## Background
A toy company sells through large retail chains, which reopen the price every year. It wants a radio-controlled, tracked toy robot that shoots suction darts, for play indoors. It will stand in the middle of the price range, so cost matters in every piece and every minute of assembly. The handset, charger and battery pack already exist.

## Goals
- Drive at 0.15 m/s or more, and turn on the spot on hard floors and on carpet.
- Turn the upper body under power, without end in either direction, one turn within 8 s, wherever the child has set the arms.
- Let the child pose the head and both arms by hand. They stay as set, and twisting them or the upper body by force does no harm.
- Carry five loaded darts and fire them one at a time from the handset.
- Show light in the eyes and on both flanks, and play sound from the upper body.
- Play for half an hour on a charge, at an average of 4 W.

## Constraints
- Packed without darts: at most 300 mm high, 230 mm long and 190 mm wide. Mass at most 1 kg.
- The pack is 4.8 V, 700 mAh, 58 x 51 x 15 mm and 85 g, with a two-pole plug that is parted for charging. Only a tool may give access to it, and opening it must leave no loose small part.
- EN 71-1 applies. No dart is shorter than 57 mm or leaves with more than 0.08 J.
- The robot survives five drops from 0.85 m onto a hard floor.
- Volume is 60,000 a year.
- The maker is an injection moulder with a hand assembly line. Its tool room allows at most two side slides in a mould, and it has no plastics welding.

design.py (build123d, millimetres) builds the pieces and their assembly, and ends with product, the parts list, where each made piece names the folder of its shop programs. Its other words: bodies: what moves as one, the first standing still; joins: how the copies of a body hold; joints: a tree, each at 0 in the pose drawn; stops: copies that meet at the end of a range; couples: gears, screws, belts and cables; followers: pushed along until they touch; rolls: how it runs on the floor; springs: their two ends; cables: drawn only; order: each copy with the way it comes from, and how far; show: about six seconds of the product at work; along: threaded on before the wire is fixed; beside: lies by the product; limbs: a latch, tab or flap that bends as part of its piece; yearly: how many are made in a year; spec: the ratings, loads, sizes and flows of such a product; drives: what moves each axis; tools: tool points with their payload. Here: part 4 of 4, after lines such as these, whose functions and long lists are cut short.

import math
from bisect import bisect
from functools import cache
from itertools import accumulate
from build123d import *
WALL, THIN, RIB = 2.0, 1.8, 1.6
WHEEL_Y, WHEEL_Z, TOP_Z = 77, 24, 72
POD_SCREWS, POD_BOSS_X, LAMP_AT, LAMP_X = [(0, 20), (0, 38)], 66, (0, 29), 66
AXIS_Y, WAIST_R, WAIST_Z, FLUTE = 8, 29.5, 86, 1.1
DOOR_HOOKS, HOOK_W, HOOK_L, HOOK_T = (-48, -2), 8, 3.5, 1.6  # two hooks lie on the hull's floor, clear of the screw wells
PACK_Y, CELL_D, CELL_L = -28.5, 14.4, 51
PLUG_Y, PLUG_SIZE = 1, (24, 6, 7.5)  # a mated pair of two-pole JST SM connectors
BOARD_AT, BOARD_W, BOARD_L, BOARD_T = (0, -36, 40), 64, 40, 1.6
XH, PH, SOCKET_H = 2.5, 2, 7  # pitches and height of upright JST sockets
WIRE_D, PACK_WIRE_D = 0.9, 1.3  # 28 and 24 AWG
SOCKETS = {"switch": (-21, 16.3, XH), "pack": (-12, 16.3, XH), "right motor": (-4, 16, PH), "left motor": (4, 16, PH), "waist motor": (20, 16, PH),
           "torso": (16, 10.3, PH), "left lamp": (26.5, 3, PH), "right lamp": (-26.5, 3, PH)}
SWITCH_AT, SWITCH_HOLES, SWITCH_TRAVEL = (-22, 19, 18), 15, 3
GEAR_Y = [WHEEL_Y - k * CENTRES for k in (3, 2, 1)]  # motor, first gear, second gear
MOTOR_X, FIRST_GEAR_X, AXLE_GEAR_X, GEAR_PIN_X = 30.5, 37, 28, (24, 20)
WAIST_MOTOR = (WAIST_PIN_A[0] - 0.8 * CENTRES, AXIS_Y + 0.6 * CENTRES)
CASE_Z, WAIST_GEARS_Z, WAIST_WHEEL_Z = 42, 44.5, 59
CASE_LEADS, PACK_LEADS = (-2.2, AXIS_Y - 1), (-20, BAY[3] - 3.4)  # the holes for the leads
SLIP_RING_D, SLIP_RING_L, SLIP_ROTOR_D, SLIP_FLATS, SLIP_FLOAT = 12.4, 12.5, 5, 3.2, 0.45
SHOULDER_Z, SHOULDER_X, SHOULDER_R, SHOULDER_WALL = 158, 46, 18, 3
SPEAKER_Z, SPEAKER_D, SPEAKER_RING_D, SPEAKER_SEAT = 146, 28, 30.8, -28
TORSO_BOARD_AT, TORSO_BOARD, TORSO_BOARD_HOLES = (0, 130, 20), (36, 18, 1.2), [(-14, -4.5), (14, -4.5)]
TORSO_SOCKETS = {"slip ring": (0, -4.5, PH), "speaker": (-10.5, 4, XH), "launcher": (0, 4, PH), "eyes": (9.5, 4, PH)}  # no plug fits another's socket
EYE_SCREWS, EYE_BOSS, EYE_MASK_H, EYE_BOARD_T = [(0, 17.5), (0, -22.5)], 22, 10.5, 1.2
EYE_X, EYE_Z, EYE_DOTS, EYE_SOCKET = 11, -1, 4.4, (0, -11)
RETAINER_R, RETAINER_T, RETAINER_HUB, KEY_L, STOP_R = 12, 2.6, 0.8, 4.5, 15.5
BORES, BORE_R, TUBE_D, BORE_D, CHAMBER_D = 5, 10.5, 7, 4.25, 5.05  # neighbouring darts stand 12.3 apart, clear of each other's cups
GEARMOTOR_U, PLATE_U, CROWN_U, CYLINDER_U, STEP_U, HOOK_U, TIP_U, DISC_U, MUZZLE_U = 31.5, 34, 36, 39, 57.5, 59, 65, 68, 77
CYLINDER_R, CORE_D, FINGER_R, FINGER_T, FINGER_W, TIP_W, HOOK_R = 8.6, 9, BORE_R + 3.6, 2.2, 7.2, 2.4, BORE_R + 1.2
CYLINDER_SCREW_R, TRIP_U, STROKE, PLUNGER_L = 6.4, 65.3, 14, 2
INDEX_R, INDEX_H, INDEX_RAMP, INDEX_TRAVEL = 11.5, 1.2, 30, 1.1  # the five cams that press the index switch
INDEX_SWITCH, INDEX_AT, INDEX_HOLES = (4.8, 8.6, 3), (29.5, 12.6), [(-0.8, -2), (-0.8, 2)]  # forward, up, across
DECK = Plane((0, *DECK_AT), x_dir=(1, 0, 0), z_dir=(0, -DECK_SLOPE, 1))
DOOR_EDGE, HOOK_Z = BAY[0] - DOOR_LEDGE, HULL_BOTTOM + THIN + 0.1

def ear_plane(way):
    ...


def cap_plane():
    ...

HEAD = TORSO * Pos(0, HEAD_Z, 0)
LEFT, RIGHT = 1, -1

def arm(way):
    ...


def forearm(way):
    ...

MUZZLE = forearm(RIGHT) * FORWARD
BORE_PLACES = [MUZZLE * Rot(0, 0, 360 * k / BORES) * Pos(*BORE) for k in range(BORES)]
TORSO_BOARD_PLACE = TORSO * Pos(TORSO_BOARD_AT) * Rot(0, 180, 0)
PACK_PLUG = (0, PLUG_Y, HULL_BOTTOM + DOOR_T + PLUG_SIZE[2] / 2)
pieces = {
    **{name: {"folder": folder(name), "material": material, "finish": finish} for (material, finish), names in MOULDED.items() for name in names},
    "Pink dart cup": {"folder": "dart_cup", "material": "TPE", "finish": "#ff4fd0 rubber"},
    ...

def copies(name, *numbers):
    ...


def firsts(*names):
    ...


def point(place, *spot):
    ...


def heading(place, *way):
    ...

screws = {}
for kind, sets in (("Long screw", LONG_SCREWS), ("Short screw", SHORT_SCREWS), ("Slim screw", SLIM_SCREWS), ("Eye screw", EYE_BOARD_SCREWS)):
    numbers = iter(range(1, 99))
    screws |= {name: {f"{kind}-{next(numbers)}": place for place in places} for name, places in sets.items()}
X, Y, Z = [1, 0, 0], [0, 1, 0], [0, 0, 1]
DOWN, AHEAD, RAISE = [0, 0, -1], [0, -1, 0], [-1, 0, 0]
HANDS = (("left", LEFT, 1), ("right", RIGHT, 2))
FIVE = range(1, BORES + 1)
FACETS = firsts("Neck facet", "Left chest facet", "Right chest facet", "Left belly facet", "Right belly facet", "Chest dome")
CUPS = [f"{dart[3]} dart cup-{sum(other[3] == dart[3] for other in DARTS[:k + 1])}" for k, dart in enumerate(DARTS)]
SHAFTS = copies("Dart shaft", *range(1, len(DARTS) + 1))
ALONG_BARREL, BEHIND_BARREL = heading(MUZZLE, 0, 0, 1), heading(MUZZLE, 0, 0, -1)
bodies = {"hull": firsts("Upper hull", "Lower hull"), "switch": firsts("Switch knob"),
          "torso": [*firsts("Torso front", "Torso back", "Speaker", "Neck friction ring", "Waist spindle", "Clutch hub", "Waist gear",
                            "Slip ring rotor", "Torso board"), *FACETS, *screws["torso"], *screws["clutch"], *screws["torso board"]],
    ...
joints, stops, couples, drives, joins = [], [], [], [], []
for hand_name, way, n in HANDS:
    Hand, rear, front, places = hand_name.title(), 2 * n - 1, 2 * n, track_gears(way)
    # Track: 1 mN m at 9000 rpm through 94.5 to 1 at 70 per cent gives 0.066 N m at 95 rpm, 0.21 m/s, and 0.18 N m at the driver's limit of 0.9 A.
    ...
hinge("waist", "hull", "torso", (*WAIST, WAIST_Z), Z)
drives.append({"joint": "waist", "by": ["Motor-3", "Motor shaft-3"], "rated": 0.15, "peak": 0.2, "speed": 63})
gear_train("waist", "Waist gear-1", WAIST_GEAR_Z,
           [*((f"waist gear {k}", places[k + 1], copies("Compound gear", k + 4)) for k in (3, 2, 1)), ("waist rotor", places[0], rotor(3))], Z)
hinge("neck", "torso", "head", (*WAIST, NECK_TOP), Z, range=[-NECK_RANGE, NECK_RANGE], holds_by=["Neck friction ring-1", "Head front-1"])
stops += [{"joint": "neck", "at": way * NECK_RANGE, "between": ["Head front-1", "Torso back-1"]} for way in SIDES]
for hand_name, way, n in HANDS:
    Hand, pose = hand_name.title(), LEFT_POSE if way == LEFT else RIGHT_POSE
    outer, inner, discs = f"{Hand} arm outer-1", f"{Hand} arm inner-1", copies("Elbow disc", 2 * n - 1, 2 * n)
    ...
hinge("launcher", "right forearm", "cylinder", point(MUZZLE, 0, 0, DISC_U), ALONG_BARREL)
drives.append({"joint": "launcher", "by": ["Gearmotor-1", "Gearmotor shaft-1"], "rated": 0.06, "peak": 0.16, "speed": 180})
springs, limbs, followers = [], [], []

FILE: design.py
for k, place in zip(FIVE, BORE_PLACES):
    joints.append({"name": f"plunger {k}", "type": "slide", "on": "cylinder", "moves": f"plunger {k}", "at": point(place, 0, 0, STEP_U),
                   "axis": BEHIND_BARREL, "range": [0, STROKE]})
    stops += [{"joint": f"plunger {k}", "at": at, "between": [f"Plunger-{k}", other]} for at, other in ((0, "Cylinder-1"), (STROKE, "Rear plate-1"))]
    springs.append({"copy": f"Dart spring-{k}", "from": ["cylinder", point(place, 0, 0, CROWN_U)],
                    "to": [f"plunger {k}", point(place, 0, 0, STEP_U - PLUNGER_L)]})
    turn = Rot(0, 0, 360 * (k - 1) / BORES)
    corners = [point(turn, r, y, z) for r in (HOOK_R - 0.3, FINGER_R + FINGER_T + 0.3) for y in (-FINGER_W / 2 - 0.5, FINGER_W / 2 + 0.5)
               for z in (CYLINDER_U + 3, TIP_U + 1)]
    limbs.append({"name": f"catch {k}", "of": "Catch crown-1", "box": [[pick(c[i] for c in corners) for i in range(3)] for pick in (min, max)],
                  "at": point(MUZZLE * turn, FINGER_R + FINGER_T / 2, 0, CYLINDER_U + 3), "axis": heading(MUZZLE * turn, 0, 1, 0), "range": [0, 5.7]})
    followers.append({"joint": f"catch {k}", "between": [f"catch {k}", "Trip ring-1"], "toward": -1})
joints.append({"name": "index", "type": "slide", "on": "right forearm", "moves": "index button", "at": point(forearm(RIGHT), PLATE_U - INDEX_H, INDEX_R, 0),
               "axis": ALONG_BARREL, "range": [0, INDEX_TRAVEL]})
followers.append({"joint": "index", "between": ["Index button-1", "Rear plate-1"], "toward": 1})
joints.append({"name": "power switch", "type": "slide", "on": "hull", "moves": "switch", "at": list(SWITCH_AT), "axis": [-1, 0, 0],
               "range": [0, SWITCH_TRAVEL], "holds_by": ["Switch knob-1", "Switch-1"]})
stops += [{"joint": "power switch", "at": at, "between": ["Switch knob-1", "Switch-1"]} for at in (0, SWITCH_TRAVEL)]

joins += [*([facet_name, "Torso front-1", "glue"] for facet_name in FACETS), *([cup, shaft, "overmould"] for cup, shaft in zip(CUPS, SHAFTS)),
          ["Hump insert-1", "Upper hull-1", "glue"], ["Speaker-1", "Torso back-1", "glue"], ["Visor-1", "Head front-1", "glue"],
          ["Headband-1", "Head front-1", "glue"],
          ["Fist-1", "Left forearm outer-1", "glue"], ["Sight-1", "Right forearm outer-1", "glue"], ["Rear plate-1", "Gearmotor shaft-1", "press"],
          ["Motor-3", "Waist case-1", "press"], ["Slip ring-1", "Waist case-1", "glue"], ["Eye diffuser-1", "Eye mask-1", "glue"],
          ["Door insert-1", "Lower hull-1", "press"]]


# ======== Order of assembly

def put(parts, way=None, travel=30, **more):
    return {"put": [parts] if isinstance(parts, str) else list(parts), **({"from": way, "travel": travel} if way else {}), **more}


def drive_in(name, travel=60):
    return put(screws[name], heading(next(iter(screws[name].values())), 0, 0, 1), travel)


def group(name, *steps):
    return {"group": name, "steps": list(steps)}


def arm_steps(hand_name, way, n):
    Hand, out, inward = hand_name.title(), [way, 0, 0], [-way, 0, 0]
    return group(f"{hand_name} arm", put(f"{Hand} arm outer-1"), put(f"@{hand_name} forearm", inward, 50), put(f"Friction ring-{n + 2}", inward),
                 put(f"{Hand} arm inner-1", inward, 40),
                 drive_in(f"{hand_name} arm"), put(f"Elbow disc-{2 * n - 1}", out), put(copies("Arm button", n, n + 2), out),
                 put(f"Elbow disc-{2 * n}", inward), put(f"Elbow ring-{n}", inward),
                 put(f"{Hand} shoulder cap-1", heading(arm(way) * cap_plane().location, 0, 0, 1)), put(f"Friction ring-{n}", inward),
                 put(f"Shoulder retainer-{n}", inward), drive_in(f"{hand_name} retainer"))


def track_steps(hand_name, way, n):
    out, inward = [way, 0, 0], [-way, 0, 0]
    return [group(f"{hand_name} frame", put(f"Inner frame-{n}"), put(copies("Idler pin", 2 * n - 1, 2 * n), inward),
                  put([f"Road wheel-{2 * n}", f"Top wheel-{n}"], out), put(f"Side lamp-{n}", out)),
            put(f"@{hand_name} frame", out, 40), drive_in(f"{hand_name} inner frame"), put(f"Road wheel-{2 * n - 1}", out),
            put(f"Outer frame-{n}", out, 40), drive_in(f"{hand_name} outer frame"),
            put(f"Belt-{n}", out, 40), put([*copies("Road wheel face", 2 * n - 1, 2 * n), f"Top wheel face-{n}", f"Fork insert-{n}"], out)]


def gear_steps(hand_name, way, n):
    out, inward = [way, 0, 0], [-way, 0, 0]
    return [group(f"{hand_name} motor", put([f"Motor-{n}", f"Motor shaft-{n}"]), put(f"Pinion-{n}", out)),
            group(f"{hand_name} axle", put(f"Axle-{n}"), put(f"Axle gear-{n}", inward)),
            *(group(f"gear {k}", put(f"Gear pin-{k}"), put(f"Compound gear-{k}", out)) for k in (2 * n - 1, 2 * n)),
            group(f"{hand_name} train", put(f"@{hand_name} axle"), put(f"@gear {2 * n}", out), put(f"@gear {2 * n - 1}", out),
                  put(f"@{hand_name} motor", inward))]


order = [
    *(step for each in HANDS for step in gear_steps(*each)),
    group("waist case", put("Waist case-1"), put(["Motor-3", "Motor shaft-3"], DOWN), put("Pinion-3", Z),
          put(firsts("Slip ring", "Slip ring rotor"), Z)),
    put("Upper hull-1"), put(firsts("Left deck insert", "Right deck insert", "Hump insert"), heading(DECK.location, 0, 0, 1)),
    put("Waist spindle-1", Z, 40),
    # The upper hull lies upside down until its belly pan is on
    put(copies("Long gear pin", 1, 2), DOWN, 60), put("Waist gear-1", DOWN, 60), put("Clutch hub-1", DOWN, 60), drive_in("clutch"),
    *(put(f"Compound gear-{k}", DOWN, 60) for k in (7, 6, 5)), put("@waist case", DOWN, 60), drive_in("waist case"),
    put("Gearbox lid-1", DOWN), drive_in("gearbox posts"), put("@left train", DOWN), put("@right train", DOWN), put("Gearbox base-1", DOWN),
    drive_in("gearbox"),
    *(step for each in HANDS for step in track_steps(*each)),
    group("belly", put("Lower hull-1"), put("Door insert-1", DOWN), put(firsts("Switch", "Switch knob"), Z, 50), drive_in("switch"),
          put("Main board-1", Z), drive_in("board")),
    put("@belly", DOWN, 50), drive_in("hull"),
    group("launcher", put("Cylinder-1"), *(put(parts, BEHIND_BARREL, 45)
                                           for parts in ("Trip ring-1", "Catch crown-1", copies("Plunger", *FIVE), copies("Dart spring", *FIVE),
                                               "Rear plate-1")),
          drive_in("cylinder"), put(firsts("Gearmotor", "Gearmotor shaft"), BEHIND_BARREL)),
    group("right forearm", put("Right forearm outer-1"), put(firsts("Index switch", "Index button"), X, 40), put("@launcher", X, 40),
          put("Right forearm inner-1", X, 40), drive_in("right forearm"),
          put("Sight-1", heading(forearm(RIGHT), 0, 1, 0))),
    group("left forearm", put("Left forearm outer-1"), put("Left forearm inner-1", RAISE), drive_in("left forearm"),
          put("Fist-1", heading(forearm(LEFT), 1, 0, 0))),
    *(arm_steps(*each) for each in HANDS),
    group("chest", put("Torso front-1"), put(FACETS, AHEAD), put("Torso board-1", Y, 40), drive_in("torso board"),
          *(put(f"@{hand_name} arm", path=[[0, STOP_R + 1.5, 0], [way * 50, 0, 0]]) for hand_name, way, _ in HANDS)),
    group("back", put("Torso back-1"), put("Speaker-1", AHEAD, 50)),
    put("@chest", AHEAD, 150),  # the four plugs go into the torso board
    put("@back", Y, 70), drive_in("torso", 70), put("Neck friction ring-1", in_place="opened"),
    group("face", put("Head front-1"), put("Visor-1", Y, 50), put("Eye mask-1", Y, 40), put("Eye diffuser-1", Y, 40), put("Eye board-1", Y, 40), drive_in("eyes")),
    put("@face", AHEAD, 25), put("Head back-1", Y, 60), drive_in("head"),
    *(put(f"Ear cup-{n}", heading(HEAD * ear_plane(way).location, 0, 0, 1), 15) for _, way, n in HANDS), put("Headband-1", Z, 50),
    put(firsts("Battery pack", "Pack connector"), DOWN),
    group("door", put("Battery door-1"), put("Door screw-1", DOWN), put("Door clip-1", [-1, 0, 0], 8)),
    put("@door", turn={"at": [DOOR_EDGE - 0.5, 0, HOOK_Z], "axis": Y, "angle": 7}, path=[[HOOK_L + 0.3, 0, -0.45], [0, 0, -30]]),
    put(SHAFTS, Z), put(CUPS, in_place="poured")]  # the cups are moulded on the shafts


# ======== Wiring
# Pack rail, 4.8 V, to 2.9 A: pack, keyed connector in the bay (parted for charging), slide switch (the stop: it cuts everything), resettable fuse, main board.
#   A suppressor holds it to 7.4 V when the toy is pushed along.
# Logic rail, 3.3 V, 30 mA, for the radio and the controller, and sound rail, 3.3 V, 0.2 A: two regulators on the main board.
# Left and right track motors, 0.35 A running: the first dual H-bridge, by their own pairs. It limits each to 0.9 A, and the controller,
#   which reads its shunts, stops a track that is held for a second, and pauses the drive before the heat reckoned from their current is too much.
# Waist motor and launcher gearmotor, 0.2 and 0.1 A running: the second dual H-bridge, which limits each to 0.4 A and brakes by shorting them.
# Eight ways run through the slip ring to the torso board, and from its sockets
#   to the gearmotor and the index switch (an input of the controller), through the right shoulder and elbow;
#   to the speaker, 8 ohm, from the class D amplifier, by an XH plug; and through the neck to the eye board, 35 mA, from a transistor, by a PH plug.
# Side lamps, 10 mA each: the same transistor. There is no encoder.
# Leads are threaded with their crimped contacts bare, and then clicked into their housings. Those in the hull lie outside the waist case's wall

def pair(colour, *way, d=WIRE_D):
    """A coloured and a black lead side by side, through (body, point, half the step from one lead to the other)."""
    leads = []
    for sign, finish in ((1, colour), (-1, "black")):
        spots = [Vector(*spot) + Vector(*apart) * sign for _, spot, apart in way]
        runs = [(b - a).normalized() for a, b in zip(spots, spots[1:])]
        ways = [runs[0], *((a + b).normalized() for a, b in zip(runs, runs[1:])), runs[-1]]
        leads.append({"d": d, "finish": f"{finish} plastic",
                      "through": [[w[0], [round(v, 2) for v in s], [round(v, 3) for v in t]] for w, s, t in zip(way, spots, ways)]})
    return leads


BY_X, BACK_X, BY_Y, BY_Z, WIDE_X, POLES = (-0.5, 0, 0), (0.5, 0, 0), (0, 0.5, 0), (0, 0, 0.5), (-0.7, 0, 0), (0, 0, -XH / 2)


def on(body, apart, *spots):
    return [(body, spot, apart) for spot in spots]


def plugged(name, shift=0.0):
    """The last stretch of a pair: down into its socket on the main board."""
    x, y, z = BOARD_AT[0] + SOCKETS[name][0] + shift, BOARD_AT[1] + SOCKETS[name][1], BOARD_AT[2] + BOARD_T
    return on("hull", (-SOCKETS[name][2] / 2, 0, 0), (x, y, z + SOCKET_H + 1), (x, y, z))


def torso_plug(name, shift=0.0):
    """The first stretch of a pair: out of its socket on the torso board, which faces backward. The coloured lead is on the lower pin."""
    x, y, pitch = TORSO_SOCKETS[name]
    return on("torso", (pitch / 2, 0, 0), *(point(TORSO_BOARD_PLACE, x + shift, y, TORSO_BOARD[2] + out) for out in (0, SOCKET_H + 1)))


def slip_ring_pairs(colour, k):
    """From the stator, under the waist case, to the main board; and from the rotor, up the spindle, to the torso board."""
    x, y, shift, rise = CASE_LEADS[0], CASE_LEADS[1] + 1.1 * (k - 1.5), 2 * PH * (k - 1.5), 14.4 + 2.4 * k
    return [*pair(colour, *on("hull", BY_X, (x, y, CASE_Z + WALL), (x, y, CASE_Z - 1), (x + 2, y - 3.5, 36.8 + 0.9 * (3 - k)), (rise - 5, -5, 38),
                              (rise - 0.5, -12.6, 38.4), (rise, -14.6, 42), (rise, -15, 52), (rise - 1, -20.5, 57.5)), *plugged("torso", shift)),
            *pair(colour, *torso_plug("slip ring", shift), *on("torso", BACK_X, (-0.8 * shift, AXIS_Y - 2, 119),
                  *((0, AXIS_Y + 1.1 * (k - 1.5), z) for z in (100, 80, CASE_Z + WALL + SLIP_RING_L + 5))))]


def track_motor_pair(colour, name, way):
    """Out through the gearbox's lid, and forward under the waist case."""
    x, y, lane = way * 3, GEAR_Y[0] + 6, -15 + 1.5 * way
    return pair(colour, *on("hull", BY_Y, (way * (MOTOR_X - 25), y, WHEEL_Z + 2), (x, y, WHEEL_Z + 6)),
                *on("hull", BY_X, (x, y, 36), (x - 2, y - 4, 39.4), (lane + 2, 26, 39), (lane, -9, 38.4), (lane, -13.5, 42), (lane + 1, -14.8, 51),
                    (lane / 2 + 2.5 * way - 1, -17.5 - way, 56.5 + 1.5 * way)), *plugged(name))


def launcher_pair(colour, k, *end):
    """Through the right shoulder's stub and the elbow; the motor's pair (-1) lies beside the index switch's (1)."""
    upper, lower = arm(RIGHT), forearm(RIGHT)
    return pair(colour, *torso_plug("launcher", k * PH), *on("torso", BACK_X, (-8 - 2 * k, AXIS_Y - 2, 141)),
                *on("torso", BY_Y, (-24, AXIS_Y, SHOULDER_Z - 2 + 0.8 * k), (-35, AXIS_Y, SHOULDER_Z + 0.6 * k)),
                *on("right arm", BY_Y, point(upper, 0, 0.6 * k, -15)), *on("right arm", (-0.35, 0.35, 0), point(upper, 2 + k, -3, -5)),
                *on("right arm", BY_X, point(upper, 7 + k, -14, 0)), *on("right forearm", BY_X, point(lower, -1.5 + k, 11.5, 0)), *end)


cables = [
    *pair("red", *on("hull", POLES, (1.5 * CELL_D, PACK_Y + CELL_L / 2, 23), (18.3, PLUG_Y - 0.9, 22), (PLUG_SIZE[0] / 2, *PACK_PLUG[1:])),
          d=PACK_WIRE_D),
    *pair("red", *on("hull", POLES, (-PLUG_SIZE[0] / 2, *PACK_PLUG[1:])), *on("hull", (-0.7, 0, -0.7), (-17.5, PLUG_Y, 23.5)),
          *on("hull", WIDE_X, (*PACK_LEADS, 30), (*PACK_LEADS, 35), (-20.3, -2.5, 39), (-21, -9.5, 42), (-19.5, -13, 52), (-15.5, -16.5, 55.5), (-12.6, -19.2, 53.4)),
          *plugged("pack"), d=PACK_WIRE_D),
    *pair("red", *on("hull", (-1.5, 0, 0), (SWITCH_AT[0] + 1.5, SWITCH_AT[1], SWITCH_AT[2] + 8.5), (-21, 18.5, 30.5)),
          *on("hull", WIDE_X, (-25, 10, 37.5), (-27, -3, 42), (-25.5, -11, 53), (-23.3, -15.8, 55.5), (-21.4, -19.2, 53.4)), *plugged("switch"), d=PACK_WIRE_D),
    *track_motor_pair("yellow", "left motor", LEFT), *track_motor_pair("green", "right motor", RIGHT),
    *pair("orange", *on("hull", BY_Y, (WAIST_MOTOR[0] + 7.5, WAIST_MOTOR[1], CASE_Z - 25), (24, 15.5, 14.5), (29, 14, 19)),
          *on("hull", BY_X, (30, 10, 35), (28, 2, 38.5), (26.5, -9.5, 40.5), (25.5, -13.5, 50), (23, -17, 53.5)), *plugged("waist motor")),
    *(lead for name, way, _ in HANDS for lead in pair("blue", *on("hull", BY_Z, *((way * x, *LAMP_AT) for x in (LAMP_X - 4, 52, 44))),
                                                      *on("hull", BY_Y, (way * 37, -1, 34)), *on("hull", BY_X, (way * 31, -9.5, 40), (way * 30, -15, 49),
                                                          (way * 27.5, -28, 53.5)), *plugged(f"{name} lamp"))),
    *(lead for k, colour in enumerate(("white", "brown", "blue", "grey")) for lead in slip_ring_pairs(colour, k)),
    *pair("white", *torso_plug("speaker"), *on("torso", BACK_X, (5, 20, 133), (0, 29, 133), (0, AXIS_Y - SPEAKER_SEAT - 2.5, SPEAKER_Z - 10.5))),
    *pair("blue", *torso_plug("eyes"), *on("torso", BACK_X, (-7, AXIS_Y - 5, 144)), *on("torso", BY_Y, (0, AXIS_Y, 175), (0, AXIS_Y, 192)),
          *on("head", BY_X, (0, AXIS_Y + 6, 202), point(HEAD, *EYE_SOCKET, -3)),
          *on("head", (-PH / 2, 0, 0), *(point(HEAD, *EYE_SOCKET, EYE_BOSS - EYE_MASK_H - EYE_BOARD_T - back) for back in (SOCKET_H + 1, 0)))),
    *launcher_pair("brown", -1, *on("right forearm", BY_X, point(forearm(RIGHT), 2.5, 5.8, 0), point(forearm(RIGHT), GEARMOTOR_U - 24, 3.5, 0))),
    *launcher_pair("grey", 1, *on("right forearm", (-2.2, 0, 0), point(forearm(RIGHT), 3, 6.8, 0)),
                   *on("right forearm", (-3.9, 0, 0), *(point(forearm(RIGHT), u, 5.8, 0) for u in (8, 12, 17.5))),
                   *on("right forearm", (-2.4, 0, 0), point(forearm(RIGHT), 21.4, 8.2, 0)),
                   *on("right forearm", heading(forearm(RIGHT), 0, 1.5, 0),
                       point(forearm(RIGHT), INDEX_AT[0] - INDEX_SWITCH[0] / 2 - 2, INDEX_AT[1] - 1.5, 0)))]

product = {
    "name": "Tracked dart-shooting toy robot", "yearly": 60000,
    "pieces": pieces, "bodies": bodies, "joins": joins, "joints": joints, "stops": stops, "couples": couples, "drives": drives,
    "springs": springs, "limbs": limbs, "followers": followers, "cables": cables, "order": order, "beside": [*SHAFTS, *CUPS],
    "rolls": {"along": AHEAD, "wheels": [[f"{hand_name} track", f"Road wheel-{2 * n - 1}"] for hand_name, _, n in HANDS]},
    "tools": [{"on": "Cylinder-1", "at": point(MUZZLE, 0, 0, MUZZLE_U), "payload_kg": 0.005}],
    "show": [{"light": True, "seconds": 0.4},
             {"move": {"roll": 120, "right shoulder": 10, "left shoulder": -25}, "seconds": 1.4},
             {"move": {"waist": 45, "neck": 20, "right elbow": -15, "left elbow": -25}, "seconds": 1.2},
             {"move": {"launcher": 360}, "seconds": 2, "steady": True},
             {"move": {"waist": -30, "neck": -25, "right shoulder": 50, "left shoulder": 30, "right elbow": -30}, "seconds": 1.9},
             {"move": {"waist": 0, "neck": 0, "roll": 0, "right shoulder": 0, "left shoulder": 0, "right elbow": 0, "left elbow": 0},
              "seconds": 1.4}],
    "spec": {"size": [None, None, 262], "grams": 800, "volts": 4.8, "watts": 4, "run_hours": 0.5}}
